Subject: Teaching robot for classrooms

Hello,

We supply schools and coding clubs with teaching kits for pupils of ten and up. We need a small humanoid robot that walks and dances on a table, talks and listens, sees what is in front of it and shows pictures on a colour screen of at least 2.5 inches. We expect to sell 20,000 a year.

It has to stand on a school shelf 500 mm high, in a space 250 mm wide with its arms hanging, and weigh no more than 2.5 kg so that a pupil can carry it. It should squat, and shift its weight to stand on one foot. The arms should go from straight up, through the front, to level behind it. The head should turn at least 60 degrees to each side. Each hand must carry 50 g hung on it; it needn't grasp.

One charge has to last a one-hour lesson, half of it spent walking. Schools will charge it from the adaptors they own, which give 12 to 19 V on a 5.5 by 2.1 mm plug, and will load programs over USB-C. A teacher should be able to change the battery with a screwdriver, without opening the rest of the robot.

Pupils are rough. They press screens and buttons with a thumb, so allow 50 N, and they twist limbs until the drives give way. The robot will also fall over on the table, and a fall on its back mustn't switch it off. One press on the robot must stop all movement, whatever the program is doing.

Please send us a proposal, and tell us plainly where it falls short.

Regards,
Product manager, classroom kits

## Design

**What a lesson asks of the joints**

Squatting and one-foot stands need five joints a leg: roll and pitch at the hip, the knee, pitch and roll at the ankle. Each arm gets shoulder pitch, shoulder roll and elbow, and the neck turns. That makes 17.

A hip yaw joint would let it turn on the spot. It would add a servo about 38 mm high above each hip, and with straight legs the robot is already 455 mm tall. That would leave 7 mm under the shelf, and turning isn't asked for. It will turn by shuffling its feet.

I estimate 2.1 kg in all. The worst case is one foot: the standing hip's roll joint holds about 1.7 kg with its centre 45 mm inboard (the body at 35 mm, the free leg at 70). That is 1.7 × 9.81 × 0.045 = 0.75 N m. In a squat on both feet, with the weight over the ankles, each knee carries half of 1.6 kg at no more than the shin's 63 mm, or 0.49 N m. An arm held out, with all its 225 g including the load counted at the claw's 146 mm, asks under 0.33 N m.

**One servo for all seventeen**

One bought bus servo drives every joint directly: 40 × 20 mm, 7.4 V, 0.6 N m rated, 1.8 N m at stall. Knees and arms stay under the rating. Hip roll exceeds it for the moment of a step. A larger servo at the hips alone would cure that, but would need its own bracket and add a second spare part, so I keep one size for now. The overload stays open until its heating is tested; if that fails, the hips need the larger servo.

**Metal carries, plastic covers**

Moulded limbs could be the structure. But a forced joint puts 1.8 N m on four horn screws at 7 mm radius, 64 N each, and plastic under a screw head creeps until the joint is loose. So the skeleton is aluminium, 6061-T6 for the U brackets and 5052-H32 for the rest, and the covers between two joints carry no torque. The forearms, soles, neck collar and head shells, at the ends of their chains, do carry their own joint's load.

A 1.5 mm U bracket holds 14 of the joints on both sides, at the horn and at an acetal idler opposite. Two brackets screwed back to back and crossed make a hip or an ankle, with 48 mm between its axes. Saddles of 1.2 mm hold the shin and upper-arm servos, and two 1.2 mm plates hold each thigh's pair. In the torso two 1.5 mm plates stand 29 mm apart, the servo's own thickness. The hip servos and four ties make them a box.

The neck and the two shoulder pitch joints hang on the horn alone, because the body leaves no room for a second bearing. Yoke, arm and load, 265 g at under 180 mm, put less than 0.47 N m of tilt on the servo's bearings.

**Getting the weight over one foot**

The hips are 70 mm apart, so the body must shift 35 mm. Hip and ankle roll axes are 206 mm apart in the usual stance, and 206 × sin 10° = 36 mm: hence 10 degrees of inward roll. The soles, 83 × 125 mm, reach only 21 mm inboard of the ankle, which leaves 28 mm between them with the legs parallel. The rest of the width goes outboard.

**Shoulders that need nearly all the servo's travel**

Straight up to level behind is 270 degrees; I allow 290, with 110 to the back. The servo has 300. With the horn as supplied the range would run past one end, so the shoulder horns are set four spline teeth round (57.6 degrees), opposite ways left and right. That leaves 2.4 degrees at the nearer end.

**Leads across moving joints**

Loose loops would catch fingers. At the two-sided joints a flat three-wire lead crosses the axis in the 2 mm between the idler's flange and the cheek, so it sways and doesn't wind up. Shoulder pitch has no idler side to use. There the lead rolls as a U in a cup behind the shoulder disc, and the U travels half the arm's angle.

**An hour on a charge, and one press to stop**

I reckon 9 W standing and 28 W walking, a mean of 18.5 W. One 18650 cell holds about 10 Wh, half an hour. Two in series hold 7.2 × 2.8 = 20 Wh, 1.09 hours, and suit the servos' voltage. The charger takes 12 to 19 V and gives the pack 1 A.

Each limb and the neck has its own fuse and switch. The chest button cuts all five switches through a latch that the controller can't set, so a crashed program can't keep the robot moving. A second press arms them again: the latch must be changed to ask for a long press, or a hasty double press restarts the robot.

**Thumbs and falls**

The 2.8 inch screen rests on a ledge 2 mm wide all round, about 460 mm², so 50 N is 0.11 MPa. Its glass lies 0.1 mm below the bezel. A press on the button ends on the switch and its board, whose two screws stand in line with the finger and take 25 N each.

Rocker and sockets sit in a panel sunk 6 mm into the back. The rocker's tip stays 0.9 mm below the battery hump, which meets the table first.

**Twenty thousand a year**

Covers are injection moulded in ABS with 2 mm walls and 1 degree of draft, coloured in the resin. Printing would save the moulds, but not at this number. Most seams are lapped by 1.2 mm. One upper-arm shell serves four times, and thigh, hip and ankle covers fit both legs. Windows and eyes are polycarbonate.

The U bracket, 280,000 a year, earns a progressive die. It has the horn's hole pattern in both legs and its back, so one part fits every place. It is bent in the softer T4 temper and aged to T6 afterwards, because hard sheet may crack at its 1.5 mm bends.

**Building and opening it**

Legs are built aside and screwed to the finished frame at horn and idler. Each shoulder bracket goes on its horn first, and the arm, built aside, is hung in it. Then come chest, back and head. Step screws hold the covers of upper arms, forearms, thighs and shins: the shoulder seats on the metal or the servo beneath, and the plastic floor lies round it. Holes in the knee and shoulder cheeks let a driver reach the horn screws. The battery comes out behind a hatch with two screws.

**Check against the brief**

- Talking, listening, seeing: two speakers, a microphone and a camera are fitted. Walking and dancing: to be tested.
- Height 500 mm: met, 455 with straight legs.
- Width 250 mm: met, 219 over the shoulders.
- Mass 2.5 kg: 2.1 estimated, to be weighed.
- Arms: met, 180 degrees forward and 110 back. Head: met, 90 each way.
- Squat: met on torque. One foot: the shift is met, but hip roll runs at 0.75 N m against 0.6 rated. Heating in a long pose is to be tested. Until that test allows more, the controller must put the free foot down after 10 seconds and keep it down as long, a rule the model doesn't have yet. The hip then rests half the time, and makes (0.75 / 0.6)² / 2 = 0.78 of the heat at its rated torque.
- 50 g in each hand: met on torque.
- Screen 2.5 inches: met, 2.8.
- Pupils of ten and up: not shown. The gaps that close at the joints have to be checked for trapped fingers.
- One-hour lesson: missed once the pack has aged. A new one gives 1.09 hours by estimate, to be tested, but worn to 80% it gives 0.8 × 1.09 = 0.87, and walking without a break lasts 43 minutes even when new. It needs two 21700 cells of 4 Ah and 35 A, for 7.2 × 4 / 18.5 = 1.56 hours when new and 0.8 × 1.56 = 1.25 when worn to 80%, with a larger bay and a longer charger timer.
- Adaptors, USB-C, battery change: met, by a 12 to 19 V jack of 5.5 × 2.1 mm, a USB-C socket and two hatch screws. The charger's timer may stop just short of full.
- 50 N on screen and button: low loads on ledge and screws by sum, but not shown for the 1.1 mm glass in bending or the switch, which takes the whole push. Both must be ordered for 50 N, and tested.
- Twisted limbs: not shown, and to be tested. The idler turns freely, so the horn's leg of a U bracket takes all 1.8 N m, and the back sees 3 × 1800 / (20 × 1.5²) = 120 MPa in shear. 5052-H32 yields at about 110 and might bend, so the U brackets are 6061-T6, which yields at 0.58 × 240 = 139 or more. Across two screw holes only 15.6 mm of the back is left, which makes 154 MPa, and gear friction adds to the torque of a forced joint. The bracket needs thicker sheet, unless a sum with the servo maker's figure shows that the part clamped to it takes enough. A forced elbow bears on the forearm's four screw seats with 1.8 / (2 × 0.016) = 56 N each, or 56 / (3 × 1.2) = 16 MPa.
- Fall on the back: the rocker is shielded; the shock is to be tested, as are falls to the front and sides.
- One press stops all: met for the drives only. The joints have no brakes, so the robot then sags and may fall. Each servo is ordered to short its motor when its supply is cut, so that the limbs sink and don't drop. The motor's drag grows with speed, to 1.8 N m at its free 300 degrees a second: an arm held out sinks at 0.33 / 1.8 × 300 = 55 degrees a second, a squatting knee at 82. Stopped in mid-step it can still topple; whether a hand under it is then safe is to be tested.

**A pack that ages too soon**

The model that follows doesn't have the larger pack yet, and its release waits for it. At about 73 × 44 × 22 mm, in place of 68 × 37 × 19, the pack runs into the port board and the back's screws, and needs a hump 3 mm deeper. New places for board, screws and the leads round them have to be worked out. The cells add about 50 g, which takes hip roll to 0.77 N m.

design.py (build123d, millimetres) builds the pieces and their assembly, and ends with product, the parts list, where each made piece names the folder of its shop programs. Its other words: bodies: what moves as one, the first standing still; joins: how the copies of a body hold; joints: a tree, each at 0 in the pose drawn; stops: copies that meet at the end of a range; followers: pushed along until they touch; cables: drawn only; order: each copy with the way it comes from, and how far; show: about six seconds of the product at work; yearly: how many are made in a year; spec: the ratings, loads, sizes and flows of such a product; drives: what moves each axis; tools: tool points with their payload; balances: it walks, flies, swims or balances. Part 1 of 3:

FILE: design.py
"""Desktop teaching humanoid: 17 bus servos on a skeleton of aluminium brackets, dressed in moulded covers."""

import math
from collections import defaultdict
from functools import cache, partial
from itertools import accumulate

from build123d import *


# Axes
NECK_Z, HEAD_Z = 343, 400  # face of the neck horn, middle of the head
SHOULDER_X, SHOULDER_Z = 89, 318
HIP_X, HIP_Y, HIP_Z = 35, -4.5, 226
U_HEIGHT = 24  # from a joint's axis to the back of its bracket
CROSS = 2 * U_HEIGHT  # between the two axes of a hip or an ankle
LINK = 63  # upper arm and shin
KNEE = (45, 25)  # below and behind the hip pitch axis, in the thigh
ANKLE_Z = 20

ARM_POSE = {"left": (45, 54, -8), "right": (65, 46, -9)}  # shoulder pitch, shoulder roll, elbow
SPREAD, THIGH_TILT = 1.5, 35
THIGH_DROP = KNEE[0] * math.cos(math.radians(THIGH_TILT)) + KNEE[1] * math.sin(math.radians(THIGH_TILT))
SHIN_TILT = math.degrees(math.acos(((HIP_Z - ANKLE_Z) / math.cos(math.radians(SPREAD)) - 2 * CROSS - THIGH_DROP) / LINK))

# Bus servo: z is its axis, toward the horn; x points to its tail
SERVO_NOSE, SERVO_TAIL, SERVO_SIDE, SERVO_FACE = 10, 30, 10, 14.5
HORN_D, HORN_T, HORN_FACE, STUB_FACE = 20, 2.5, 18.5, 18.2
HORN_HOLES = [(7 * math.cos(a), 7 * math.sin(a)) for a in map(math.radians, (45, 135, 225, 315))]
MID_HOLES, TAIL_HOLES = [(14, -8), (14, 8)], [(27, -8), (27, 8)]
SIDE_HOLES = [(x, z) for x in (4, 20.5) for z in (-11, 11)]
SOCKET_X, SOCKET = 13.5, (4, 8, 5)  # three-pin bus sockets, one beside the idler and one in the tail
LATCH, PIN_PITCH = (1.3, 3), 2.5  # the bay beside a socket that keys its plug and takes the latch
SPLINE_D, SPLINE_TEETH, SPLINE_TOP, HUB_D, HUB_FOOT, SHAFT_FOOT = 5.9, 25, 16.2, 8.6, 13, 8
TAPPED_DEPTH, LEAD_IN = 6, 0.6
HORN_NOTCH, HORN_PILOT = (2, 1.2), 1.2  # the index notch in a horn's rim, and how far a moulding's ring comes down over it

# Bus lead: three loose wires that lie side by side, 3.5 x 1.3 over all
WIRE, DATA_WIRE = 1.3, 0.9  # thin-wall FEP on fine strands: 20 AWG for ground and supply, 26 AWG between them
WIRE_PITCH, LEAD_W = (WIRE + DATA_WIRE) / 2, 2 * WIRE + DATA_WIRE
BEND, SWERVE = 4, 5.2  # least radii of its middle line, out of its plane and within it: every wire keeps three diameters
LEAD_WAY, SQUEEZE = LEAD_W + 1.1, 0.1  # the width of a slot for it, and how far a clamp presses into its wires

# Sheet metal
SHEET, THIN_SHEET = 1.5, 1.2
U_WIDTH, U_BORE, CLEAR_M2 = 20, 8, 2.2
U_LEG = HORN_FACE + SHEET
SADDLE_BACK, SADDLE_END, SADDLE_WIDTH = LINK - U_HEIGHT, 11, 22
SADDLE_INSIDE = SERVO_FACE + 0.05
PLATE_FACE, SADDLE_FACE = SERVO_FACE + THIN_SHEET, SADDLE_INSIDE + THIN_SHEET
PEG_X, PEG_Y, PEG_HOLE = 16, 4.5, 2.5  # in a U bracket's legs, for a cover or a lead clip
PEG_HOLES, CLIP = [(PEG_X, -PEG_Y), (PEG_X, PEG_Y)], (4, 2.6)  # the clip's length along the lead, and its height
KEYHOLE_W, KEYHOLE_END = SOCKET[1] + 0.8, SOCKET_X + SOCKET[0] / 2 + LATCH[0] + 0.6  # the room that a plate or shell leaves round a plug

# Mouldings: z is the pull, and the parting lies at z = 0
WALL, DRAFT, PIN_DRAFT = 2, 1, 0.6
LIMB_FACE = 17.8
CHEEK, CHEEK_RIM = 25, 19.2
POST_D, TUBE_D, HEAD_BORE, PILOT, TUBE_FLOOR = 4, 6.4, 4.3, 1.6, 2
POST_MOUTH, PAST_SEAM = 9, 12  # a long post's clearance bore, and how far a tube reaches into the other half to keep its post short
LAP, LAP_PLAY = 1.2, 0.1  # the step in a seam
STEP_D, STEP, STEP_HEAD = 3, 1.4, 4.5  # step screws hold covers only: the shoulder seats on the metal, and the cover's floor lies round it
STEP_FLOOR, CRUSH_RIB = 1.2, 0.24  # the floor stays under the shoulder at any tolerance; three ribs on it crush, so that it doesn't rattle
STEP_PLAY, STEP_FLOAT = 0.2, 0.7  # round the pair that locates a cover on one servo, and round a screw in a second servo
HORN_WINDOW, HEAD_ROOM, HORN_ACCESS = 22, 4.6, 4  # holes in a cover: for a horn, for a screw head on the metal, for the driver over a horn screw

# Outlines are belts round circles (x, y, radius), anticlockwise; a negative radius is a hollow.
YOKE = [(0, 0, 20.3), (12.5, -23, -5), (20.8, -15, 3), (20.8, 15, 3), (12.5, 23, -5)]
YOKE_SCREWS = [(20.2, -14), (20.2, 14)]
DISC_D, DISC_T, DISC_RIM, SLEEVE_D = 38, 10, 6.6, 4
CUP_D, CUP_BORE = 35.4, 32.6  # the still cup behind the disc
CUP_TOP, CUP_TAB = HORN_FACE + DISC_RIM - 0.4 - SERVO_FACE, 2.6  # above the servo's face: its rim, and its tab where that clamps the lead
COIL_R = 13.7  # the arm's lead lies on this circle in the cup
UPPER_ARM = [(0, 0, 15.7), (LINK, 0, 18)]
ELBOW_RAMP, ELBOW_WINDOW = (24, 40), 41.5
PALM = [(0, 0, 16), (64, -2, 14), (78, -5, 8), (71, 10, 6)]
PALM_RAMP, PALM_NOSE = (62, 90), 13.6
FINGER = [(68, -12.6), (85, -11.2), (98, -3.6)]  # middle line
BLADE, CLAW_WALL, FINGER_TOP, THUMB_TOP = 4.4, 1.35, 13, 10.5
FINGER_ROOT = [(68, -10.5, 3), (80, -11.2, 2)]  # opens the finger's core into the palm
THUMB = [(70, 12.3), (80, 12.4), (89, 11.6)]
GRIP, SCOOP_Z = (83, 1.3, 8.3), 10.5
RING_X, RING_W, RING_DEPTH = 37, 1.6, 0.7
HAND_SCREWS, HAND_MEET = [(63, -7.5), (63, 7.5)], 6  # their tubes meet their posts that far past the seam
THIGH = [(0, -1, 17.5), (22, 41.5, 60), (57, -9.5, 4), (57, 10, 4), (62, 18.5, -2.5), (*KNEE, 15.5), (21.5, 22.5, -7)]
THIGH_STEP = (21.5, 0.5)  # its sides are sunk from here up, under the hip's cheeks
KNEE_CHEEK = [(0, 0, 23), (35, -8, 5), (36, 9, 6)]
SHIN = [(28, -11.2, 4), (LINK, 0, 15.2), (28, 14, 4)]
KNEE_PAD = [(12, 37, 24), (21, 36.5, 23.7), (30, 33, 21.6), (38, 26.5, 18.6), (49, 13.5, 15)]  # down, front, half width
HIP_FRONT = [(22, -24, 3), (20, 20, 5), (24, 39.5, -10), (0, CROSS, 15), (-24, 39.5, -10), (-20, 20, 5), (-22, -24, 3)]
HIP_SIDE = [(0, 0, 18), (26, -15, 10), (70, -22, 3), (70, 22, 3), (26, 15, 10)]
HIP_SCREWS, HIP_GAPS = [(-13.8, 30), (13.8, 30)], (22, 38)
FIN_AT, FIN_R, FIN_T, FIN_PITCH = (14.5, 31), 7.2, 2.2, 4.2
CHEEK_GROOVE, CLAMP_GAP = (7, 2.4, 0.6), 0.2  # where it begins behind the axis, width, depth; the seam that the covers' screws draw toward shut
ANKLE_FRONT = [(0, -CROSS, 10.7), (20, -22, 5), (22, 22, 3), (-22, 22, 3), (-20, -22, 5)]
ANKLE_SIDE = [(0, 0, 17), (-18, 15, 10), (-62, 22, 3), (-62, -22, 3), (-18, -15, 10)]
ANKLE_SCREWS, ANKLE_GAPS = [(-14.2, -19), (14.2, -19)], (-14, -25)
ANKLE_BEAD = (2, 0.7, 20)  # over the opening for the foot's servo: width, height, and how far it runs from the seam

# Left foot, from the floor under the ankle; x points outward
SOLE = [(-1, -57, 20), (40, -55, 22), (40, 26, 22), (-1, 28, 20)]
PAD_T, SOLE_TOP = 1, ANKLE_Z - SERVO_SIDE - SHEET
DOME_AT, DOME_SIZE, DOME_HEIGHT = (20.5, -12), (40.8, 59.3), 34.5
DOME_NOTCH = [(-40, -25, 2), (38, -25, 2), (38, 25, 2), (-40, 25, 2)]
DOME_SCREWS = [(0, -48), (40, -48), (2, 35), (38, 35)]
FOOT_PLATE = [(-15.5, -11, 3.5), (33.5, -11, 3.5), (33.5, 11, 3.5), (-15.5, 11, 3.5)]
FOOT_SCREWS = [(-15, -7), (-15, 7), (33.5, -7), (33.5, 7)]

# Torso: half outlines (x, height) at the seam and round the flat middle, from the bottom up
CHEST_RIM = [(0, 201), (20, 204.5), (38, 216), (48.5, 233), (49.8, 248), (50.8, 263), (56.5, 283), (60.2, 303), (61, 321), (59.5, 335), (51, 341), (35, 344), (17, 346.5), (0, 347)]
CHEST_FACE = [(0, 225), (9, 226), (18, 230), (25, 238), (26, 248), (24, 262), (24, 280), (26, 298), (27, 310), (25, 317), (20, 321), (13, 323), (6, 324), (0, 324)]
BACK_RIM = [(0, 207), (19, 210), (36, 220), (46, 234), *CHEST_RIM[4:]]
BACK_FACE = [(0, 243), (6, 244), (12, 247), (17, 252), (20, 259), (23, 269), (26, 283), (29, 298), (30, 308), (28, 316), (23, 321), (15, 324), (7, 325), (0, 325)]
CHEST_DEPTH, BACK_DEPTH, TORSO_FULL = 43, 44, 2.6
HIP_OPENING, HIP_BEAD = (32, 23, 254), (3, 0.7)  # in front of the seam, behind it, top; width and height of the bead round it
NECK_D, SHOULDER_HOLE = 34, CUP_D + 0.8
NECKLINE = [(-9, 327, 8), (9, 327, 8), (44, 360, 3), (-44, 360, 3)]
SCREEN_Z, SCREEN, BEZEL, BEZEL_FACE = 284, (72, 47), (81, 56), 49
OVAL_Z, OVAL, OVAL_SEAT = 241, (17, 7), 41.3
SENSOR_SCREWS, SENSOR_SEAT = [(-12.5, OVAL_Z), (12.5, OVAL_Z)], 35
BUTTON_Z, BUTTON_D, BUTTON_STOP, MIC_Z = 332, 10, 33.5, 315
KEY_BOARD_SEAT, KEY_BOARD_SCREWS = 27, [(-10.6, BUTTON_Z), (10.6, BUTTON_Z)]  # in line with the finger
WAIST_LINES = (269, 273)
PACK = [(-22, 252, 16), (22, 252, 16), (32, 305, 6), (-32, 305, 6)]  # the battery hump and all on it
PACK_FACE, BAY_Z, BAY, BAY_FLOOR = 47, 281, (69.4, 39), 24.5
HATCH_SCREWS = [(0, 257.5), (0, 304.5)]
PORT_FACE, PORT_WIDTH, PORT_TOP = 41, 53, 253  # the sunk panel under the hatch
ROCKER_AT, USB_AT, JACK_AT = [(x, 244.5) for x in (-14.5, 2, 17)]
ROCKER_CUTOUT, USB_CUTOUT = (19.2, 12.9), (5.6, 13.6)
BATTERY, PLUG, WELL = (68, 37, 19), (24, 11.4, 5.2), (56, 10.6, 5.6)
MR30_PITCH, PACK_WIRE = 3.5, 2.7  # the plug's outer wires, 16 AWG, are 9.7 over all
PORT_BOARD, PORT_BOARD_AT, PORT_BOARD_SEAT, PORT_HOLES = (24, 26), (35, 317), 28, [(-9, 10), (9, 10)]  # behind the left shoulder
PORT_REST = (-4, -11.7)  # a pin that backs its largest socket
AERIAL, AERIAL_AT, AERIAL_SEAT = (25, 8, 0.8), (0, 315.5), 41.9
TOP_SCREWS = [(-45, 334), (45, 334)]  # back to chest, over the shoulders

# Frame and boards inside the torso
FRONT_PLATE, REAR_PLATE = -HIP_Y + SERVO_FACE, HIP_Y + SERVO_FACE  # inner faces, from the middle
PLATE_BOTTOM, SHELF_Z, SHELF_WIDTH, SHELF_END = HIP_Z + 10.5, NECK_Z - HORN_FACE - SERVO_FACE, 24, 31
PITCH_SERVO_X = SHOULDER_X - U_HEIGHT - DISC_T - HORN_FACE
CHEST_SCREWS = [(-42, 283), (42, 283), (-18, 243), (18, 243)]
BACK_SCREWS = [(-42, 271), (42, 271), (-18, 315), (18, 315)]
BOARD_T, STACK_Z, STACK_HOLES = 1.6, 274, [(x, y) for x in (-29, 29) for y in (-11.5, 11.5)]
MOTION_BOARD, MOTION_HOLES = (72, 52), [(x, y) for x in (-32.5, 32.5) for y in (-22.5, 17.5)]
STANDOFF, SHORT_STANDOFF, COMPUTER_T, CLEAR_M25 = 6, 4, 1.4, 2.7  # clinched standoffs count from the plate's far face
PIGTAIL_Y, PIGTAIL_PITCH, PIGTAIL_HOLE = -22.5, 6, 2.15  # the pack's wires are soldered in the motion board, before the grommet
MIC, MIC_GASKET, THERMAL_PAD = (3.8, 4.7, 1.25), (4, 2, 1), (30, 20, 3)
GROMMET_AT, GROMMET_HOLE, CLINCH_HOLE = (0, 248), 18, 4.2

# Head, from its middle; y is up
HEAD_R, EAR_X, EAR_HOLE, CROWN_Y, CROWN_R, PATCH_R = 48.5, 38.5, 26, 37, 49.6, 19
JAW = [(-33, -58, 2), (33, -58, 2), (33, -25, 2), (16, -25, -10), (0, -52, 20), (-16, -25, -10), (-33, -25, 2)]
CAP_Y = -5.5  # seam between the red cap and the face
EYE_X, EYE_TILT, EYE, LENS = 23.5, 3, (11.8, 16), (8.8, 11.6)
RING_BACK, LENS_BACK = HEAD_R - 2.4, HEAD_R - 1.2
LEDGE, LEDGE_T, GLUE = 1.1, 1.3, 0.05  # the seats behind the eyes and the mouth
CAMERA_Y, CAMERA_D, CAMERA_FACE, CAMERA_SEAT = 27, 11, 43.5, 29
MOUTH_Y, MOUTH = -26, (14, 4.4)
CAP_SCREWS, FACE_SCREWS = [(-24, 30), (24, 30)], [(-11.5, -35), (11.5, -35)]
CAMERA_SCREWS = [(-8.5, CAMERA_Y), (8.5, CAMERA_Y)]
HEAD_BOARD_SEAT, HEAD_BOARD_SCREWS = 22, [(-6, 11), (6, 11), (-7, -17), (7, -17)]
WEB_T, COLLAR_FLOOR, COLLAR_HEIGHT = 3.2, 2.6, 17
LIMITER, LIMITER_FLANGE = COLLAR_FLOOR + 0.1, (5.6, 0.8)  # the brass sleeves in the collar's floor
EAR_CONE = [(28, 0), (26.8, 4.6), (22.5, 7.8)]
EAR = [(24.2, -4), (27.2, -4), (27.2, -2.6), (25.7, -2.6), (25.7, 0), *EAR_CONE, (18, 8.8), (17.9, 7.8), (16.4, 7.8), (16.2, 10), (15, 10.5), (0, 10.5), (0, 8.6), (14.3, 8.6), (14.4, 6.1), (21.4, 5.8), (24.1, 3.4)]
EAR_RIBS, SPEAKER_SEAT, EAR_KEY = 32, 5.2, (27, 2.4)  # the key's tip radius and width


def tan(degrees):
    return math.tan(math.radians(degrees))


def belt(circles, inset=0.0):
    """The face inside a belt that runs round the circles."""
    rings = [(Vector(x, y), r - inset) for x, y, r in circles]
    pairs = list(zip(rings, rings[1:] + rings[:1]))
    normals = [math.atan2((b - a).Y, (b - a).X) - math.acos((p - q) / (b - a).length) for (a, p), (b, q) in pairs]
    edges = []
    for k, ((a, p), (b, q)) in enumerate(pairs):
        came, leaves = normals[k - 1], normals[k]
        turn = (leaves - came) % math.tau - (math.tau if p < 0 else 0)
        way = [Vector(math.cos(t), math.sin(t)) for t in (came, came + turn / 2, leaves)]
        edges += [Edge.make_three_point_arc(*(a + w * p for w in way)), Edge.make_line(a + way[2] * p, b + way[2] * q)]
    return Face(Wire(edges))


def oblong(width, height, radius, x=0.0, y=0.0):
    """The four corner circles of a rounded rectangle."""
    return [(x + i * (width / 2 - radius), y + j * (height / 2 - radius), radius) for i, j in ((-1, -1), (1, -1), (1, 1), (-1, 1))]


def block(x0, x1, y0, y1, z0, z1):
    return Solid.make_box(x1 - x0, y1 - y0, z1 - z0, Plane((x0, y0, z0)))


def prism(face, z0, z1, taper=0.0):
    """The face drawn out from z0 to z1; it narrows on its way by the taper."""
    with BuildPart() as body:
        extrude(face.moved(Location((0, 0, z0))), amount=abs(z1 - z0), dir=(0, 0, math.copysign(1, z1 - z0)), taper=taper)
    return body.part.solid()


def across(face, reach=100):
    """A side view (y, z) drawn out along x."""
    return Solid.extrude(Plane.YZ.offset(-reach) * face, (2 * reach, 0, 0))


def pin(x, y, d, z0, z1, draft=PIN_DRAFT):
    """A post or a bore of diameter d at z0, which widens toward z1."""
    plane, length = Plane((x, y, z0), z_dir=(0, 0, z1 - z0)), abs(z1 - z0)
    return Solid.make_cone(d / 2, d / 2 + length * tan(draft), length, plane) if draft else Solid.make_cylinder(d / 2, length, plane)


def pins(spots, d, z0, z1, draft=PIN_DRAFT):
    return [pin(x, y, d, z0, z1, draft) for x, y in spots]


def creases(solid):
    """The sharp edges of a body, but for those round its base."""
    floor, sides = solid.bounding_box().min.Z + 0.01, defaultdict(list)
    for face in solid.faces():
        for edge in face.edges():
            sides[edge].append(face.normal_at(edge @ 0.5))
    return [e for e, n in sides.items() if len(n) == 2 and (e @ 0.5).Z > floor and n[0].get_angle(n[1]) > 30]


def pod(circles, height, edge, inset=0.0, roof=None):
    """A drafted body with rounded edges, under a flat top or a roof. With an inset: the room inside, which runs past the parting."""
    base = -1 if inset else 0
    with BuildPart() as body:
        add(prism(belt(circles, inset + base * tan(DRAFT)), base, height - inset + (5 if roof else 0), DRAFT))
        if roof:
            add(roof, mode=Mode.INTERSECT)
        fillet(creases(body.part), max(edge - inset, 0.6))
    return body.part.solid()


def ramp(span, z0, z1):
    """A roof that blends from z0 to z1 over a span of x."""
    with BuildPart() as roof:
        with BuildSketch(Plane.XZ):
            with BuildLine():
                Polyline((span[0], z0), (-60, z0), (-60, -5), (130, -5), (130, z1), (span[1], z1))
                Bezier((span[0], z0), (sum(span) / 2, z0), (sum(span) / 2, z1), (span[1], z1))
            make_face()
        extrude(amount=60, both=True)
    return roof.part.solid()


def mirrored(half):
    return half + [(-x, y) for x, y in half[-2:0:-1]]


def squircle(a, b, full, x=0.0, y=0.0, count=24):
    """Points round an oval; full: 2 an ellipse, 4 nearly a rectangle."""
    turns = [(math.cos(t), math.sin(t)) for t in (math.pi + math.tau * k / count for k in range(count))]
    return [(x + a * c * r, y + b * s * r) for c, s in turns for r in [(abs(c) ** full + abs(s) ** full) ** (-1 / full)]]


def pillow(rim, face, depth, full, inset=0.0):
    """A smooth body that draws in from its rim to a small flat face at the given depth."""
    rim, face = [Vector(*p) for p in rim], [Vector(*p) for p in face]
    knots = [0, *accumulate((b - a).length for a, b in zip(rim, rim[1:] + rim[:1]))]
    inward = [Vector(0, 0, 1).cross((b - p).normalized() + (p - a).normalized()).normalized() for a, p, b in zip(rim[-1:] + rim, rim, rim[1:] + rim[:1])]
    sections = []
    for k in range(13):
        c, s = math.cos(t := math.radians(k * 6.9 - (2 if inset else 0))), math.sin(t)
        r = (c**full + abs(s) ** full) ** (-1 / full)
        share = c * r * (1 - 0.05 * s * r)
        points = [f + (p + n * inset - f) * share + Vector(0, 0, (depth - inset) * s * r) for p, f, n in zip(rim, face, inward)]
        sections.append(Wire([Edge.make_spline(points, periodic=True, parameters=knots)]))
    return Solid.make_loft(sections)


def bosses(spots, d, z0, within, top=70):
    """Posts from z0 up into the wall of a shell."""
    return [(pin(x, y, d, z0, top) - (pin(x, y, 2 * d, 0, top + 1, 0) - within)).solids().sort_by(Axis.Z)[0] for x, y in spots]


def screw_posts(spots, z0, within, mouth=0.0):
    """Posts for thread-forming screws, cored down to the wall and added to the piece in hand. A long one begins with a clearance bore."""
    add(bosses(spots, POST_D + (0.4 if mouth else 0), z0, within))
    for x, y in spots:
        root = (within & Edge.make_line((x, y, z0), (x, y, 70))).bounding_box().max.Z
        add(pin(x, y, PILOT + 0.06, z0 + mouth - 0.1, root - 1.2, -PIN_DRAFT), mode=Mode.SUBTRACT)
    if mouth:
        add(pins(spots, CLEAR_M2 + 0.3, z0 - 0.1, z0 + mouth, -PIN_DRAFT), mode=Mode.SUBTRACT)


def screw_tubes(spots, z0, within, floor=TUBE_FLOOR, d=TUBE_D, bore=HEAD_BORE, hole=CLEAR_M2):
    """Tubes that take a screw's head down from outside to their floor, added to the piece in hand."""
    add(bosses(spots, d, z0, within))
    add(pins(spots, bore, z0 + floor, 70), mode=Mode.SUBTRACT)
    add(pins(spots, hole, z0 - 1, 70, 0), mode=Mode.SUBTRACT)


def step_seats(spots, z0, play=STEP_PLAY):
    """The holes and crush ribs for step screws, in the piece in hand."""
    add(pins(spots, STEP_HEAD + play + 0.1, z0 + STEP_FLOOR, 70), mode=Mode.SUBTRACT)
    rib = prism(belt(oblong(1.4, 0.5, 0.2, (STEP_D + play) / 2 + 0.4)), z0 + STEP_FLOOR - 0.1, z0 + STEP_FLOOR + CRUSH_RIB, 10)
    add([Pos(x, y) * Rot(0, 0, turn) * rib for x, y in spots for turn in (0, 120, 240)])
    add(pins(spots, STEP_D + play, z0 - 1, 70, 0), mode=Mode.SUBTRACT)


def step_tubes(spots, z0, within, d=STEP_HEAD + 2.4, play=STEP_PLAY):
    """The same at the foot of tubes."""
    add(bosses(spots, d + play - STEP_PLAY, z0, within))
    step_seats(spots, z0, play)


def lead_groove(length):
    """The room for a bus lead that lies along x on z = 0, and is squeezed there; a ridge bears on its thin middle wire."""
    groove = prism(belt(oblong(length, LEAD_W + 0.3, 0.2)), -0.5, WIRE - SQUEEZE, 2)
    return groove - prism(belt(oblong(length + 2, 0.6, 0.2)), (WIRE + DATA_WIRE) / 2 - SQUEEZE, WIRE, -10)


def bracket_pegs(place, within, lead):
    """Pads that bear on a U bracket's leg and pegs that stand in its holes, added to the piece in hand. On the idler's side a bridge between them clamps the lead."""
    spots, pad = [tuple((place * Pos(*at)).position)[:2] for at in PEG_HOLES], U_LEG - CLAMP_GAP / 2
    add(bosses(spots, PEG_HOLE + 1, pad, within) + pins(spots, PEG_HOLE - 0.06, pad, pad - 0.8, 0) + pins(spots, PEG_HOLE - 0.06, pad - 0.8, pad - 1.3, -30))
    if lead:
        add(place * Pos(PEG_X, 0, pad) * (prism(belt(oblong(1.6, 2 * PEG_Y, 0.3)), 0.2, CHEEK - WALL + 0.5 - pad, -DRAFT) - lead_groove(CLIP[0])))


WHOLE_SEAM = [oblong(1000, 1000, 1)]


def inner_half(body, zones, play):
    """The plan of a shell at its seam, inside the middle of its wall and within the zones."""
    return [face for zone in zones for face in (body((WALL - LAP_PLAY) / 2 + play) & belt(zone, play)).faces()]


def rebate(body, zones=WHOLE_SEAM):
    """Sinks the inner half of the rim of the piece in hand."""
    extrude(inner_half(body, zones, 0), amount=LAP + 0.2, dir=(0, 0, 1), mode=Mode.SUBTRACT)


def lip(body, zones=WHOLE_SEAM):
    """Raises the inner half of the rim of the piece in hand, to enter the other shell's rebate."""
    rim, plans = faces().filter_by(Plane.XY).filter_by_position(Axis.Z, -0.01, 0.01), inner_half(body, zones, LAP_PLAY)
    extrude([face for land in rim for plan in plans if (common := land & plan) for face in common.faces()], amount=LAP, dir=(0, 0, -1))


def horn_window(x=0.0, y=0.0, turn=0.0):
    """The keyhole in a limb shell for a servo's horn, or for its idler and bus plug."""
    with BuildPart() as window:
        with BuildSketch(Plane.XY.offset(SERVO_FACE - 1)):
            with Locations(Location((x, y), turn)):
                Circle(HORN_WINDOW / 2)
                with Locations((KEYHOLE_END / 2, 0)):
                    RectangleRounded(KEYHOLE_END, KEYHOLE_W, 1.5)
        extrude(amount=5)
    return window.part.solid()


def horn_seat(top, turn=0.0):
    """A ring that centres the piece in hand on a horn, with a key that clocks it. Brass sleeves under the screws take the torque."""
    r, (width, depth) = HORN_D / 2, HORN_NOTCH
    add(pin(0, 0, HORN_D + 3, -HORN_PILOT, top, DRAFT) - pin(0, 0, HORN_D + 0.14, -HORN_PILOT, top + 1, -DRAFT))
    add(Rot(0, 0, turn) * prism(belt(oblong(width - 0.08, 1.8, 0.2, 0, r - depth + 1)), -HORN_PILOT, top, -PIN_DRAFT))


# ---- Brackets and plates


def channel(back, inner, t, end, width):
    """A strip bent to a U that opens toward -x."""
    with BuildPart() as strip:
        with BuildSketch(Plane.XZ):
            with Locations((back - 50, 0)):
                RectangleRounded(100, 2 * (inner + t), 2 * t)
                RectangleRounded(100 - 2 * t, 2 * inner, t, mode=Mode.SUBTRACT)
            split(bisect_by=Plane.YZ.offset(end))
        extrude(amount=width / 2, both=True)
    return strip.part


def horn_pattern(plane, depth):
    """The bore and four screw holes that fit a horn, cut through the piece in hand."""
    add([plane * p for p in pins(HORN_HOLES, CLEAR_M2, -depth, depth, 0) + pins([(0, 0)], U_BORE, -depth, depth, 0)], mode=Mode.SUBTRACT)


U_OUTLINE = [(0, 0, U_WIDTH / 2), (U_HEIGHT + U_WIDTH, 0, U_WIDTH / 2)]
SADDLE_OUTLINE = oblong(40, SADDLE_WIDTH, 2, SADDLE_END + 20)
SADDLE_SLOTS = [(KEYHOLE_W, KEYHOLE_END + 1.5), (LEAD_WAY, SERVO_TAIL + BEND + 1.9)]  # width and end: for the idler's plug, and for the lead out of the tail


def make_u_bracket():
    with BuildPart() as bracket:
        add(channel(U_HEIGHT, HORN_FACE, SHEET, -U_WIDTH, U_WIDTH + 2))
        add(prism(belt(U_OUTLINE), -CHEEK, CHEEK), mode=Mode.INTERSECT)
        horn_pattern(Plane.XY, CHEEK)
        horn_pattern(Plane.YZ.offset(U_HEIGHT), 2)
        add(pins(PEG_HOLES, PEG_HOLE, -CHEEK, CHEEK, 0), mode=Mode.SUBTRACT)
    return bracket.part


def make_servo_saddle():
    with BuildPart() as saddle:
        add(channel(SADDLE_BACK, SADDLE_INSIDE, THIN_SHEET, 0, SADDLE_WIDTH + 2))
        add(prism(belt(SADDLE_OUTLINE), -CHEEK, CHEEK), mode=Mode.INTERSECT)
        add(pins(MID_HOLES + TAIL_HOLES, CLEAR_M2, -CHEEK, CHEEK, 0), mode=Mode.SUBTRACT)
        add([prism(belt([(0, 0, width / 2), (end - width / 2, 0, width / 2)]), -CHEEK, CHEEK) for width, end in SADDLE_SLOTS], mode=Mode.SUBTRACT)
        horn_pattern(Plane.YZ.offset(SADDLE_BACK), 2)
    return saddle.part


KNEE_MID_HOLES, KNEE_TAIL_HOLES = [[(KNEE[0] + y, KNEE[1] - x) for x, y in holes] for holes in (MID_HOLES, TAIL_HOLES)]
FRAME_SCREWS, THIGH_SCREWS = MID_HOLES + KNEE_MID_HOLES, TAIL_HOLES + KNEE_TAIL_HOLES[1:]  # on the bare plate, and through the shell
THIGH_PLATE = [(14, -8, 3.2), (27, -8, 3.2), (53, -2, 3.2), (53, 11, 3.2), (45, 11, -4.6), (37, 11, 3.2), (14, 8, 3.2), (14, 0, -4.6)]


def make_thigh_plate():
    with BuildPart() as plate:
        extrude(belt(THIGH_PLATE), amount=THIN_SHEET)
        add(pins(FRAME_SCREWS + THIGH_SCREWS, CLEAR_M2, -1, 2, 0), mode=Mode.SUBTRACT)
    return plate.part


def make_foot_plate():
    with BuildPart() as plate:
        extrude(belt(FOOT_PLATE), amount=SHEET)
        add(pins(SIDE_HOLES + FOOT_SCREWS, CLEAR_M2, -1, 2, 0), mode=Mode.SUBTRACT)
    return plate.part


HIP_HOLES = [(s * (HIP_X + y), HIP_Z + x) for s in (-1, 1) for x, y in MID_HOLES + TAIL_HOLES[:1]]
PITCH_HOLES = [(s * PITCH_SERVO_X + z, SHOULDER_Z - x) for s in (-1, 1) for x, z in SIDE_HOLES]
TIE_HOLES = [(x, y) for x, y in PITCH_HOLES if abs(x) < PITCH_SERVO_X]  # where the shoulder servos are tied to the front plate too, which makes the frame a box
TIE = FRONT_PLATE - SERVO_SIDE
STACK_SPOTS, MOTION_SPOTS = [[(x, STACK_Z + y) for x, y in holes] for holes in (STACK_HOLES, MOTION_HOLES)]
SHELF_TOP = SHELF_Z - 2 * SHEET  # where the shelf's bend begins


def plate_outline(half):
    """A frame plate's outline from its right half (x, height, corner radius)."""
    corners = half + [(-x, y, r) for x, y, r in reversed(half)]
    with BuildSketch() as outline:
        Polygon(*[c[:2] for c in corners], align=None)
        for x, y, r in corners:
            if r:
                fillet(outline.vertices().sort_by_distance((x, y))[0], r)
    return outline.sketch.face()


WAIST = [(46.5, PLATE_BOTTOM, 2), (46.5, 244, 3), (43.5, 251, 3)]
FRONT_OUTLINE = [*WAIST, (41.5, 267, 3), (46.5, 280, 3), (46.5, 289, 3), (31, 318.5, 3), (22, 318.5, 3), (22, 299, 3), (SHELF_WIDTH / 2, 299, 3)]
PLUG_NOTCH = [(HIP_X + s * KEYHOLE_W / 2, z, r) for s, z, r in ((-1, PLATE_BOTTOM, 0.8), (-1, HIP_Z + KEYHOLE_END, 1), (1, HIP_Z + KEYHOLE_END, 1), (1, PLATE_BOTTOM, 0.8))]
REAR_OUTLINE = [*PLUG_NOTCH, *WAIST, (49.5, 282, 3), (PITCH_SERVO_X + SERVO_FACE - 0.3, 294, 3), (PITCH_SERVO_X + SERVO_FACE - 0.3, 320, 3), (SHELF_WIDTH / 2 + 0.2, 320, 1), (SHELF_WIDTH / 2 + 0.2, SHELF_Z - SHEET, 0.8)]
DRIVER_HOLE = 5
SHELF_HOLES = [(y, x) for x, y in MID_HOLES + TAIL_HOLES]
SHELF_BORE = 11


def make_front_plate():
    """Upright in x and y; z points forward. Its shelf carries the neck servo."""
    with BuildPart() as plate:
        extrude(plate_outline(FRONT_OUTLINE + [(SHELF_WIDTH / 2, SHELF_TOP, 0)]), amount=SHEET, dir=(0, 0, 1))
        with BuildSketch(Plane.YZ):
            with Locations((SHELF_Z - 50, SHEET - 100)):
                RectangleRounded(100, 200, 2 * SHEET)
                RectangleRounded(100 - 2 * SHEET, 200 - 2 * SHEET, SHEET, mode=Mode.SUBTRACT)
            with Locations((SHELF_TOP, SHEET)):
                Rectangle(10, SHEET + FRONT_PLATE + SHELF_END, align=(Align.MIN, Align.MAX), mode=Mode.INTERSECT)
        extrude(amount=SHELF_WIDTH / 2, both=True)
        fillet(plate.edges().filter_by(Axis.Y).group_by(Axis.Z)[0], 2)
        add(pins(HIP_HOLES + TIE_HOLES + CHEST_SCREWS, CLEAR_M2, -1, 2, 0), mode=Mode.SUBTRACT)
        add(pins(STACK_SPOTS + MOTION_SPOTS, CLINCH_HOLE, -1, 2, 0), mode=Mode.SUBTRACT)
        add(pin(*GROMMET_AT, GROMMET_HOLE, -1, 2, 0), mode=Mode.SUBTRACT)
        shelf = Plane((0, SHELF_Z, -FRONT_PLATE), x_dir=(1, 0, 0), z_dir=(0, 1, 0))
        add([shelf * p for p in pins(SHELF_HOLES, CLEAR_M2, -2, 1, 0) + pins([(0, 0)], SHELF_BORE, -2, 1, 0)], mode=Mode.SUBTRACT)
    return plate.part


def make_rear_plate():
    with BuildPart() as plate:
        extrude(plate_outline(REAR_OUTLINE), amount=SHEET, dir=(0, 0, 1))
        add(pins(HIP_HOLES + PITCH_HOLES, CLEAR_M2, -1, 2, 0), mode=Mode.SUBTRACT)
        add(pins(BACK_SCREWS, CLINCH_HOLE, -1, 2, 0), mode=Mode.SUBTRACT)
        add(pins(CHEST_SCREWS, DRIVER_HOLE, -1, 2, 0), mode=Mode.SUBTRACT)
        add(pin(*GROMMET_AT, GROMMET_HOLE, -1, 2, 0), mode=Mode.SUBTRACT)
    return plate.part


IDLER_FLANGE, IDLER_T = U_LEG + 0.2 - STUB_FACE, U_LEG + 1 - STUB_FACE


def make_idler():
    """The plain bearing opposite the horn: it stands on the servo's stub, and the bracket turns on it with 0.2 of play across and along.
    Its flange covers the bracket's punched rim and holes; the bus lead crosses the joint's axis on it, 2 under the cheek."""
    r, rim = U_BORE / 2 - 0.1, U_WIDTH / 2
    with BuildPart() as idler:
        with BuildSketch(Plane.XZ):
            Polygon((1.6, 0), (r - 0.3, 0), (r, 0.3), (r, IDLER_FLANGE), (rim, IDLER_FLANGE), (rim, IDLER_T), (3.36, IDLER_T), (1.6, IDLER_T - 1.76), align=None)
            fillet(vertices().sort_by_distance((rim, IDLER_T))[0], 0.4)
        revolve()
    return idler.part


def make_lead_clip():
    """Pressed into a U bracket's leg, it clamps the bus lead on it. The cheek over it keeps it in."""
    length, height = CLIP
    with BuildPart() as clip:
        add(pod([(0, -PEG_Y, length / 2), (0, PEG_Y, length / 2)], height, 0.6))
        add(lead_groove(2 * length), mode=Mode.SUBTRACT)
        for y in (-PEG_Y, PEG_Y):
            add([pin(0, y, PEG_HOLE + 0.09, 0, 0.2 - SHEET, 0), pin(0, y, PEG_HOLE + 0.09, 0.2 - SHEET, -0.1 - SHEET, -35)])
    return clip.part


# ---- Arms


def make_shoulder_disc():
    """The lid and the hub of the lead's cup. Four brass sleeves in it carry the yoke's bracket on the horn."""
    skirt = DISC_D / 2 - WALL
    with BuildPart() as disc:
        add(pin(0, 0, DISC_D, DISC_RIM, DISC_T, -2))
        add(pin(0, 0, 2 * skirt, DISC_RIM - 0.6, DISC_T - WALL, -2), mode=Mode.SUBTRACT)
        add(pins(HORN_HOLES, SLEEVE_D + 2.6, 0, DISC_T - 1))
        horn_seat(DISC_T - 1)
        add(pins(HORN_HOLES, SLEEVE_D - 0.08, 0, DISC_T + 1, 0) + pins(HORN_HOLES, SLEEVE_D + 0.1, DISC_T - 2.8, -0.1, PIN_DRAFT), mode=Mode.SUBTRACT)
        add(prism(belt(oblong(8, LEAD_WAY, 1, skirt + 3)), DISC_RIM - 1, DISC_T + 1), mode=Mode.SUBTRACT)  # the lead leaves for the bracket's leg
    return disc.part


CUP_WINDOW = oblong(18, CUP_D, 1, 18)  # the lead goes down through the floor here
CUP_SLIT = 2.4  # in the inner rim: the lead's plug passes the middle hole, and the lead slips edgewise into the window


def cup_grooves():
    """Under the tab: the clamp, and a wider way through the wall."""
    return [Pos(SERVO_TAIL, 0) * lead_groove(SERVO_TAIL - 6), prism(belt(oblong(6, LEAD_W + 2.4, 1, CUP_D / 2)), -1, WIRE + 0.1, DRAFT)]


def make_shoulder_cup():
    """It lies on the pitch servo's face, and fills the torso's opening. The arm's lead rolls in it: half way round on the floor, through a U, and back under the disc.
    The tab clamps the lead on the servo."""
    with BuildPart() as cup:
        add(pin(0, 0, CUP_D, 0, CUP_TOP, -PIN_DRAFT))
        add(prism(belt([(14, -7, 3), *[(x, y, STEP_HEAD / 2 + 1) for x, y in TAIL_HOLES], (14, 7, 3)]), 0, STEP_FLOOR, DRAFT))
        add(prism(belt(oblong(SERVO_TAIL - 15, LEAD_W + 6, 1, (SERVO_TAIL + 15) / 2)), 0, CUP_TAB, DRAFT))
        add(pin(0, 0, CUP_BORE, STEP_FLOOR, CUP_TOP + 1) - pin(0, 0, HORN_D + 3, 0, 2 * STEP_FLOOR, -DRAFT), mode=Mode.SUBTRACT)
        add(pin(0, 0, HORN_D + 0.8, -1, CUP_TOP, 0), mode=Mode.SUBTRACT)
        add(prism(belt(CUP_WINDOW), -1, STEP_FLOOR + 0.1) & pin(0, 0, CUP_BORE, -1, 2, 0) - pin(0, 0, HORN_D + 3, -1, 2, 0), mode=Mode.SUBTRACT)
        add(prism(belt(oblong(4, CUP_SLIT, 0.5, HORN_D / 2 + 1)), -1, CUP_TOP, -DRAFT), mode=Mode.SUBTRACT)
        add(cup_grooves(), mode=Mode.SUBTRACT)
        step_seats(TAIL_HOLES, 0)
    return cup.part


YOKE_WALL_X = 16.4  # inner face of the two posts beside the bracket


@cache
def yoke_body(inset=0.0):
    return pod(YOKE, CHEEK, 2, inset)


def yoke_gaps():
    """Room for the arm, and the mouth for the bracket."""
    return [prism(belt(oblong(60, 60, 2, YOKE_WALL_X - 30)), 0, CHEEK_RIM, DRAFT).fuse(block(-30, YOKE_WALL_X, -30, 30, -2, 0)), prism(belt(oblong(30, U_WIDTH + 1.4, 1, 27)), -1, CHEEK - WALL, DRAFT)]


def yoke_cover(horn_side):
    """The two halves clamp the bracket, as at the hips."""
    within = yoke_body(WALL / 2)
    with BuildPart() as cover:
        add(yoke_body())
        add(yoke_body(WALL) & prism(belt(oblong(60, 60, 2, YOKE_WALL_X - 30.6)), -1, CHEEK, DRAFT), mode=Mode.SUBTRACT)
        add(yoke_gaps(), mode=Mode.SUBTRACT)
        add(pin(0, 0, 35, CHEEK - 0.5, CHEEK + 0.7, -35))
        bracket_pegs(Location(), within, not horn_side)
        if horn_side:
            add(pins(HORN_HOLES, HORN_ACCESS, U_LEG, CHEEK + 1), mode=Mode.SUBTRACT)
            screw_tubes(YOKE_SCREWS, 0, within)
        else:
            add(pins(YOKE_SCREWS, 2.8, -0.1, 12, -DRAFT) + pins(YOKE_SCREWS, PILOT + 0.06, 11.9, CHEEK - WALL - 0.5, -PIN_DRAFT), mode=Mode.SUBTRACT)
    return cover.part


def make_yoke_front_cover():
    return yoke_cover(False)


def make_yoke_rear_cover():
    return yoke_cover(True)


@cache
def upper_arm_body(inset=0.0):
    return pod(UPPER_ARM, CHEEK, 4.5, inset, ramp([x + inset / 3 for x in ELBOW_RAMP], LIMB_FACE - inset, CHEEK - inset))


def elbow_gap():
    with BuildPart() as gap:
        with BuildSketch(Plane.XZ):
            Polygon((ELBOW_WINDOW - 0.5, -2), (100, -2), (100, HORN_FACE), (ELBOW_WINDOW, HORN_FACE), align=None)
            fillet(vertices().sort_by_distance((ELBOW_WINDOW, CHEEK_RIM))[0], 2.5)
        extrude(amount=30, both=True)
    return gap.part.solid()


def make_upper_arm_shell():
    """The same half serves front and rear, left and right."""
    with BuildPart() as shell:
        add(upper_arm_body())
        add(upper_arm_body(WALL), mode=Mode.SUBTRACT)
        add([elbow_gap(), horn_window(), *pins(MID_HOLES, HEAD_ROOM, SERVO_FACE, CHEEK)], mode=Mode.SUBTRACT)
        rebate(upper_arm_body, [oblong(200, 40, 1, 0, -20)])
        lip(upper_arm_body, [oblong(200, 40, 1, 0, 20)])
        step_tubes(TAIL_HOLES, SADDLE_FACE, upper_arm_body(WALL / 2))
    return shell.part


@cache
def palm_body(inset=0.0):
    return pod(PALM, LIMB_FACE, 4.5, inset, ramp(PALM_RAMP, LIMB_FACE - inset, PALM_NOSE - inset))


def grip(inset=0.0):
    """The notch between finger and thumb, scooped out toward the face."""
    x, y, r = GRIP
    foot = SCOOP_Z - inset * tan(22.5)
    notch = lambda grow: belt([(x, y, r + inset + grow), (x + 6, y, r + inset + grow)])
    return prism(notch(0), -2, foot, -DRAFT).fuse(prism(notch((foot + 2) * tan(DRAFT)), foot, LIMB_FACE + 1, -45))


def claw_blade(line, height, inset=0.0):
    """A finger along an arc. With an inset: the slot that cores it out."""
    with BuildPart() as blade:
        with BuildSketch(Plane.XY.offset(-inset)):
            SlotArc(Edge.make_three_point_arc(*line), BLADE - 2 * inset)
        extrude(amount=height - inset / 2, dir=(0, 0, 1), taper=PIN_DRAFT if inset else DRAFT)
        if not inset:
            fillet(creases(blade.part), 1.4)
    return blade.part.solid()


def claws(inset=0.0):
    return [claw_blade(FINGER, FINGER_TOP, inset), claw_blade(THUMB, THUMB_TOP, inset)]


def ring_band(inner, outer, x0, x1):
    """A band round the forearm, between two insets from its skin."""
    with BuildPart() as band:
        with BuildSketch(Plane.YZ.offset(x0)):
            for inset, mode in ((outer, Mode.ADD), (inner, Mode.SUBTRACT)):
                half, top = PALM[0][2] - inset, LIMB_FACE - inset
                lean = top * tan(DRAFT)
                with BuildSketch(mode=mode):
                    Polygon((half, 0), (half - lean, top), (lean - half, top), (-half, 0), (lean - half, -top), (half - lean, -top), align=None)
                    fillet([v for v in vertices() if abs(v.Y) > 1], 4.5 - inset)
        extrude(amount=x1 - x0)
    return band.part.solid()


def ring_groove():
    """Drafted on both flanks."""
    with BuildPart() as groove:
        add(ring_band(RING_DEPTH, -1, RING_X - 2, RING_X + 2))
        with BuildSketch(Plane.XZ):
            with Locations((RING_X, -1)):
                Trapezoid(RING_W + 0.4, 20, 90 + PIN_DRAFT, align=(Align.CENTER, Align.MIN))
        extrude(amount=30, both=True, mode=Mode.INTERSECT)
    return groove.part.solid()


FOREARM_SEAM = [oblong(54, 60, 1, RING_X - 29), oblong(24, 60, 1, RING_X + 14)]  # lapped on both sides of the ring


@cache
def forearm_shell(screwed):
    """Forearm and claw in one; the thumb lies at +y."""
    within = palm_body(WALL / 2)
    with BuildPart() as shell:
        add(palm_body())
        add(grip(), mode=Mode.SUBTRACT)
        add(claws())
        add([palm_body(WALL) - grip(WALL), *claws(CLAW_WALL), prism(belt(FINGER_ROOT), -1, FINGER_TOP - 1.5 * CLAW_WALL, PIN_DRAFT)], mode=Mode.SUBTRACT)
        add([horn_window(), ring_groove()], mode=Mode.SUBTRACT)
        (lip if screwed else rebate)(palm_body, FOREARM_SEAM)
        step_tubes(MID_HOLES, SERVO_FACE, within)
        if screwed:
            screw_tubes(HAND_SCREWS, -HAND_MEET, within)
        else:
            screw_posts(HAND_SCREWS, HAND_MEET, within)
    return shell.part


def other_hand(shape, plane=Plane.XZ):
    with BuildPart() as other:
        add(mirror(shape, about=plane, mode=Mode.PRIVATE))
    return other.part


def make_left_forearm_front():
    return other_hand(forearm_shell(True))


def make_left_forearm_rear():
    return forearm_shell(False)


def make_right_forearm_front():
    return forearm_shell(True)


def make_right_forearm_rear():
    return other_hand(forearm_shell(False))


def make_wrist_ring():
    """A silicone band that is stretched over the claw into the forearm's groove."""
    with BuildPart() as ring:
        add(Plane.YZ.location.inverse() * ring_band(RING_DEPTH, -0.3, 0, RING_W))
    return ring.part


# ---- Legs


@cache
def thigh_body(inset=0.0):
    return pod(THIGH, LIMB_FACE, 2.5, inset)


def thigh_shell(step):
    """The cheeks of hip and knee hide the holes that clear the frame's screws."""
    with BuildPart() as shell:
        add(thigh_body())
        add(thigh_body(WALL), mode=Mode.SUBTRACT)
        add(block(-CHEEK, THIGH_STEP[0], -CHEEK, CHEEK, LIMB_FACE - THIGH_STEP[1], CHEEK), mode=Mode.SUBTRACT)
        add([horn_window(), horn_window(*KNEE, -90)], mode=Mode.SUBTRACT)
        add(pins(FRAME_SCREWS, HEAD_ROOM, SERVO_FACE, CHEEK), mode=Mode.SUBTRACT)
        step(thigh_body)
        step_tubes(TAIL_HOLES, PLATE_FACE, thigh_body(WALL / 2))
        step_tubes(KNEE_TAIL_HOLES[1:], PLATE_FACE, thigh_body(WALL / 2), play=STEP_FLOAT)
    return shell.part


def make_thigh_left_shell():
    return thigh_shell(lip)


def make_thigh_right_shell():
    return other_hand(thigh_shell(rebate))


SHIN_SCREWS, SHIN_HEADS = [[(LINK - x, y) for x, y in holes] for holes in (TAIL_HOLES, MID_HOLES)]


def knee_pad(inset=0.0):
    """The bowl in front of the shin, open at the top."""
    sections = []
    for k, (x, front, half) in enumerate(KNEE_PAD):
        front, half, base = front - inset * (1 + k * k / 22), half - inset, -1 if inset else 0
        with BuildSketch(Plane.YZ.offset(x + (-1 if k == 0 else -2 if k == len(KNEE_PAD) - 1 else 0) * inset)) as section:
            with BuildLine():
                Bezier((-front, base), (0.4 - front, half * 0.8), (-front * 0.8, half), (-4, half), weights=[1, 1.2, 1.2, 1])
                Polyline((-4, half), (2 - inset, half), (3 - inset, base), (-front, base))
            make_face()
        sections.append(section.sketch.face().outer_wire())
    return Solid.make_loft(sections)


@cache
def shin_body(inset=0.0):
    with BuildPart() as body:
        add([pod(KNEE_CHEEK, CHEEK, 4, inset), pod(SHIN, LIMB_FACE, 3, inset), knee_pad(inset)])
    return body.part.solid()


def knee_gap():
    top = KNEE_PAD[0][0] + 0.4
    return prism(belt([(-40, -50, 2), (top - 2, -50, 2), (top + 3, -14, -3), (20, -4, 2), (20, 40, 2), (-40, 40, 2)]), -2, CHEEK_RIM, DRAFT)


@cache
def shin_shell(horn_side):
    """The half on the robot's left of either shin: x runs down from the knee, y back."""
    within = shin_body(WALL / 2)
    with BuildPart() as shell:
        add(shin_body())
        add(shin_body(WALL), mode=Mode.SUBTRACT)
        add([knee_gap(), horn_window(LINK, 0, 180), *pins(SHIN_HEADS, HEAD_ROOM, SERVO_FACE, CHEEK)], mode=Mode.SUBTRACT)
        (lip if horn_side else rebate)(shin_body)
        if horn_side:
            add(pins(HORN_HOLES, HORN_ACCESS, U_LEG, CHEEK + 1), mode=Mode.SUBTRACT)
        else:
            add(prism(belt([(-10, 0, 7), (27, 0, 4)]), CHEEK - 0.3, CHEEK + 0.6, 45))
        step_tubes(SHIN_SCREWS, SADDLE_FACE, within, STEP_HEAD + 5.2)  # merged with the cheek's wall
    return shell.part

def make_left_shin_outer():
    return shin_shell(False)


def make_left_shin_inner():
    return other_hand(shin_shell(True))


def make_right_shin_outer():
    return other_hand(shin_shell(False))


def make_right_shin_inner():
    return shin_shell(True)


@cache
def cross_body(hip, inset=0.0):
    """The cover of two crossed brackets: x across the leg, y up from the pitch axis."""
    front, side = (HIP_FRONT, HIP_SIDE) if hip else (ANKLE_FRONT, ANKLE_SIDE)
    return pod(front, CHEEK, 3, inset, across(belt(side, inset)))


def cross_gaps(hip, rear):
    """Room for the thigh or shin between the cheeks, and for the roll servo between the ears."""
    (fork, ear), way = (HIP_GAPS, 1) if hip else (ANKLE_GAPS, -1)
    front_rim = CHEEK_RIM - 0.7 if hip else CHEEK - WALL - 1.3
    rim = CHEEK - WALL - 0.2 if rear else front_rim  # the roll servo's lead passes under the rear ear
    limb = prism(belt(oblong(2 * CHEEK_RIM + 0.4, 60, 3, 0, fork - way * 30)), -2, CHEEK + 1, PIN_DRAFT)
    servo = prism(belt(oblong(80, 60, 2, 0, ear + way * 30)), -2, rim, DRAFT)
    return [limb, servo]


FIN_LEVELS = [k * FIN_PITCH for k in range(4)]  # the middle one of the seven lies on the seam
CHEEK_SEAM = [oblong(60, 52, 1)]  # lapped as far as the fins


def cross_cover(hip, rear):  # a front and a rear half, with a seam down each cheek
    """The two halves are a clamp: their pads bear on the roll bracket before the seam shuts, and their pegs stand in its holes."""
    within, way = cross_body(hip, WALL / 2), 1 if hip else -1
    screws, meet, mouth = (HIP_SCREWS, 0, POST_MOUTH) if hip else (ANKLE_SCREWS, PAST_SEAM, 0)
    with BuildPart() as cover:
        add(cross_body(hip))
        if hip:
            add([pin(s * FIN_AT[0], FIN_AT[1], 2 * FIN_R, z - FIN_T / 2, z + FIN_T / 2, 0) & block(*sorted((s * 13, s * 30)), 0, 60, 0, CHEEK) for s in (-1, 1) for z in FIN_LEVELS])
        else:
            width, height, end = ANKLE_BEAD
            add(cross_body(hip, -height) & prism(belt(oblong(80, width, 0.5, 0, ANKLE_GAPS[1] + width / 2 + 0.2)), 0, end, DRAFT))
        for s in (-1, 1):
            with BuildSketch(Plane.YZ.offset(s * (CHEEK - 0.5))):
                with Locations((way * 6, 0)):
                    SlotOverall(24, 9)
                split(bisect_by=Plane.XZ, keep=Keep.BOTTOM)
            add(extrude(amount=s * 1.5, dir=(1, 0, 0), mode=Mode.PRIVATE) & prism(belt(oblong(2 * CHEEK + 1.2, 60, 2)), 0, 10, 2))
        add(cross_body(hip, WALL), mode=Mode.SUBTRACT)
        add(cross_gaps(hip, rear), mode=Mode.SUBTRACT)
        (lip if rear else rebate)(partial(cross_body, hip), CHEEK_SEAM)
        bracket_pegs(Location((0, way * CROSS), -way * 90), within, rear)
        if rear:
            start, width, depth = CHEEK_GROOVE
            add([prism(belt(oblong(4, width, 0.5, s * (CHEEK + 2 - depth - start * tan(DRAFT)))), start, CHEEK, -DRAFT) for s in (-1, 1)], mode=Mode.SUBTRACT)
            screw_tubes(screws, -meet, within)
        else:
            screw_posts(screws, meet, within, mouth)
    return cover.part


def make_hip_front_cover():
    return cross_cover(True, False)


def make_hip_rear_cover():
    return cross_cover(True, True)


def make_ankle_front_cover():
    return cross_cover(False, False)


def make_ankle_rear_cover():
    return cross_cover(False, True)


SOLE_T = SOLE_TOP - PAD_T
SOLE_RIBS_X, SOLE_RIBS_Y = (-7, 12, 27, 46), (-58, -38, -19, 19)


@cache
def make_left_sole():
    with BuildPart() as sole:
        add(pod(SOLE, SOLE_T, 0.8))
        add(pod(SOLE, SOLE_T, 0.8, WALL), mode=Mode.SUBTRACT)
        inside = prism(belt(SOLE, WALL / 2), 0, SOLE_T)
        ribs = [oblong(1.4, 200, 0.3, x) for x in SOLE_RIBS_X] + [oblong(200, 1.4, 0.3, 0, y) for y in SOLE_RIBS_Y]
        add([prism(belt(rib), SOLE_T - 1, 0, PIN_DRAFT) & inside for rib in ribs])
        add(pins(FOOT_SCREWS, POST_D, 0.8, SOLE_T - 1))
        add(pins(FOOT_SCREWS, PILOT, 0, SOLE_T + 1, 0) + pins(DOME_SCREWS, CLEAR_M2, 0, SOLE_T + 1, 0), mode=Mode.SUBTRACT)
        add(pins(SIDE_HOLES, 5, 4, SOLE_T + 1, 0), mode=Mode.SUBTRACT)
    return sole.part


def make_right_sole():
    return other_hand(make_left_sole(), Plane.YZ)


def make_sole_pad():
    with BuildPart() as pad:
        extrude(belt(SOLE, 0.5), amount=PAD_T)
        add(pins(DOME_SCREWS, DRIVER_HOLE, -1, 2, 0), mode=Mode.SUBTRACT)
    return pad.part


@cache
def dome_body(inset=0.0):
    return pillow(squircle(*DOME_SIZE, 3.6, *DOME_AT), squircle(6, 14, 2.5, DOME_AT[0] - 1, DOME_AT[1] - 4), DOME_HEIGHT, 2.2, inset)


def dome_notch(inset=0.0):
    return prism(belt(DOME_NOTCH, -inset), -2, DOME_HEIGHT + 1, -DRAFT)


@cache
def make_left_foot_dome():
    with BuildPart() as dome:
        add(dome_body())
        add(dome_notch(), mode=Mode.SUBTRACT)
        add(dome_body(WALL) - dome_notch(WALL), mode=Mode.SUBTRACT)
        screw_posts(DOME_SCREWS, 0, dome_body(WALL / 2), POST_MOUTH)
    return dome.part


def make_right_foot_dome():
    return other_hand(make_left_foot_dome(), Plane.YZ)


# ---- Torso: x across, y the height above the floor, z away from the seam


@cache
def torso_body(front, inset=0.0):
    rim, face, depth = (CHEST_RIM, CHEST_FACE, CHEST_DEPTH) if front else (BACK_RIM, BACK_FACE, BACK_DEPTH)
    return pillow(mirrored(rim), mirrored(face), depth, TORSO_FULL, inset)


def hip_opening(front, grow=0.0):
    depth, top = HIP_OPENING[0 if front else 1], HIP_OPENING[2]
    return across(belt([(180, -10, 2), (top - 1, -10, 2), (top - 14.5, depth - 14, 14), (180, depth - 2, 2)], -grow))


def hip_bead(front):
    """The raised rim of the hips' opening."""
    return torso_body(front, -HIP_BEAD[1]) & hip_opening(front, HIP_BEAD[0]) & block(-70, 70, 180, 270, 0, CHEST_DEPTH)


def torso_openings(front):
    """Notches in the seam for the hips, the shoulders and the neck."""
    shoulders = Solid.make_cylinder(SHOULDER_HOLE / 2, 200, Plane((-100, SHOULDER_Z, 0), z_dir=(1, 0, 0)))
    neck = Solid.make_cylinder(NECK_D / 2 + 0.5, 30, Plane((0, NECK_Z - 6, 0), z_dir=(0, 1, 0)))
    return [hip_opening(front), shoulders, neck]


def waist_lines(front):
    """Two shallow grooves round each flank."""
    return [prism(belt(oblong(14, 1, 0.3, s * 53, z)), -0.5, 36, -PIN_DRAFT) - torso_body(front, 0.5) for s in (-1, 1) for z in WAIST_LINES]


def bezel(inset=0.0):
    base, lean = 30, 10
    return prism(belt(oblong(*BEZEL, 4.7, 0, SCREEN_Z), inset - (BEZEL_FACE - base) * tan(lean)), base, BEZEL_FACE - 1.5 * inset, lean)


def oval(x, y, z0, z1, taper=0.0, at=(0, OVAL_Z)):
    """An elliptical plug of half axes x and y at z0; it narrows toward z1 by the taper."""
    less = abs(z1 - z0) * tan(taper)
    return Solid.make_loft([Wire.make_ellipse(x - d, y - d, Plane((*at, z))) for z, d in ((z0, 0), (z1, less))], True)


def make_chest_shell():
    within = torso_body(True, WALL / 2)
    with BuildPart() as frame:
        add(bezel())
        fillet(creases(frame.part), 1.8)
    with BuildPart() as shell:
        add([torso_body(True), frame.part, hip_bead(True)])
        add(torso_body(True, -1.5) & prism(belt(NECKLINE), 0, CHEST_DEPTH + 3, 3))
        add([torso_body(True, WALL), bezel(WALL)], mode=Mode.SUBTRACT)
        add(torso_openings(True) + waist_lines(True), mode=Mode.SUBTRACT)
        rebate(partial(torso_body, True))
        add(prism(belt(oblong(SCREEN[0] + 0.4, SCREEN[1] + 0.4, 2.7, 0, SCREEN_Z)), BEZEL_FACE - 1.2, BEZEL_FACE + 1), mode=Mode.SUBTRACT)
        add(prism(belt(oblong(SCREEN[0] - 4, SCREEN[1] - 4, 1, 0, SCREEN_Z)), BEZEL_FACE - 4, BEZEL_FACE), mode=Mode.SUBTRACT)
        add(oval(OVAL[0] + 1.2, OVAL[1] + 1.2, OVAL_SEAT - 1.6, OVAL_SEAT + 3) & within)
        screw_posts(CHEST_SCREWS, FRONT_PLATE + SHEET, within, POST_MOUTH)
        add(oval(OVAL[0] + 0.15, OVAL[1] + 0.15, OVAL_SEAT, OVAL_SEAT + 4), mode=Mode.SUBTRACT)
        add(prism(belt(oblong(16, 7, 2, 0, OVAL_Z)), OVAL_SEAT - 3, OVAL_SEAT + 1), mode=Mode.SUBTRACT)
        add(pins(SENSOR_SCREWS, POST_D, SENSOR_SEAT, OVAL_SEAT - 0.5))
        add(pins(SENSOR_SCREWS, PILOT, SENSOR_SEAT - 1, OVAL_SEAT - 1.4, 0), mode=Mode.SUBTRACT)
        add(bosses([(0, BUTTON_Z)], BUTTON_D + 3.4, BUTTON_STOP, within) + bosses([(0, MIC_Z)], POST_D, KEY_BOARD_SEAT + MIC[2] + 0.7 * MIC_GASKET[2], within))
        add([pin(0, BUTTON_Z, BUTTON_D + 0.5, BUTTON_STOP - 0.1, 60), pin(0, MIC_Z, 1.9, KEY_BOARD_SEAT, 60, -PIN_DRAFT)], mode=Mode.SUBTRACT)
        screw_posts(KEY_BOARD_SCREWS, KEY_BOARD_SEAT, within)
        screw_posts(TOP_SCREWS, PAST_SEAM, within, POST_MOUTH)
    return shell.part


def make_oval_window():
    with BuildPart() as window:
        with BuildSketch():
            Ellipse(*OVAL)
        extrude(amount=1.6)
    return window.part


BUTTON_FLANGE, BUTTON_TOP, KEY_HEIGHT, KEY_TRAVEL, KEY_LASH = 1.2, 9.6, 5, 0.25, 0.4
BUTTON_STROKE = KEY_LASH + KEY_TRAVEL
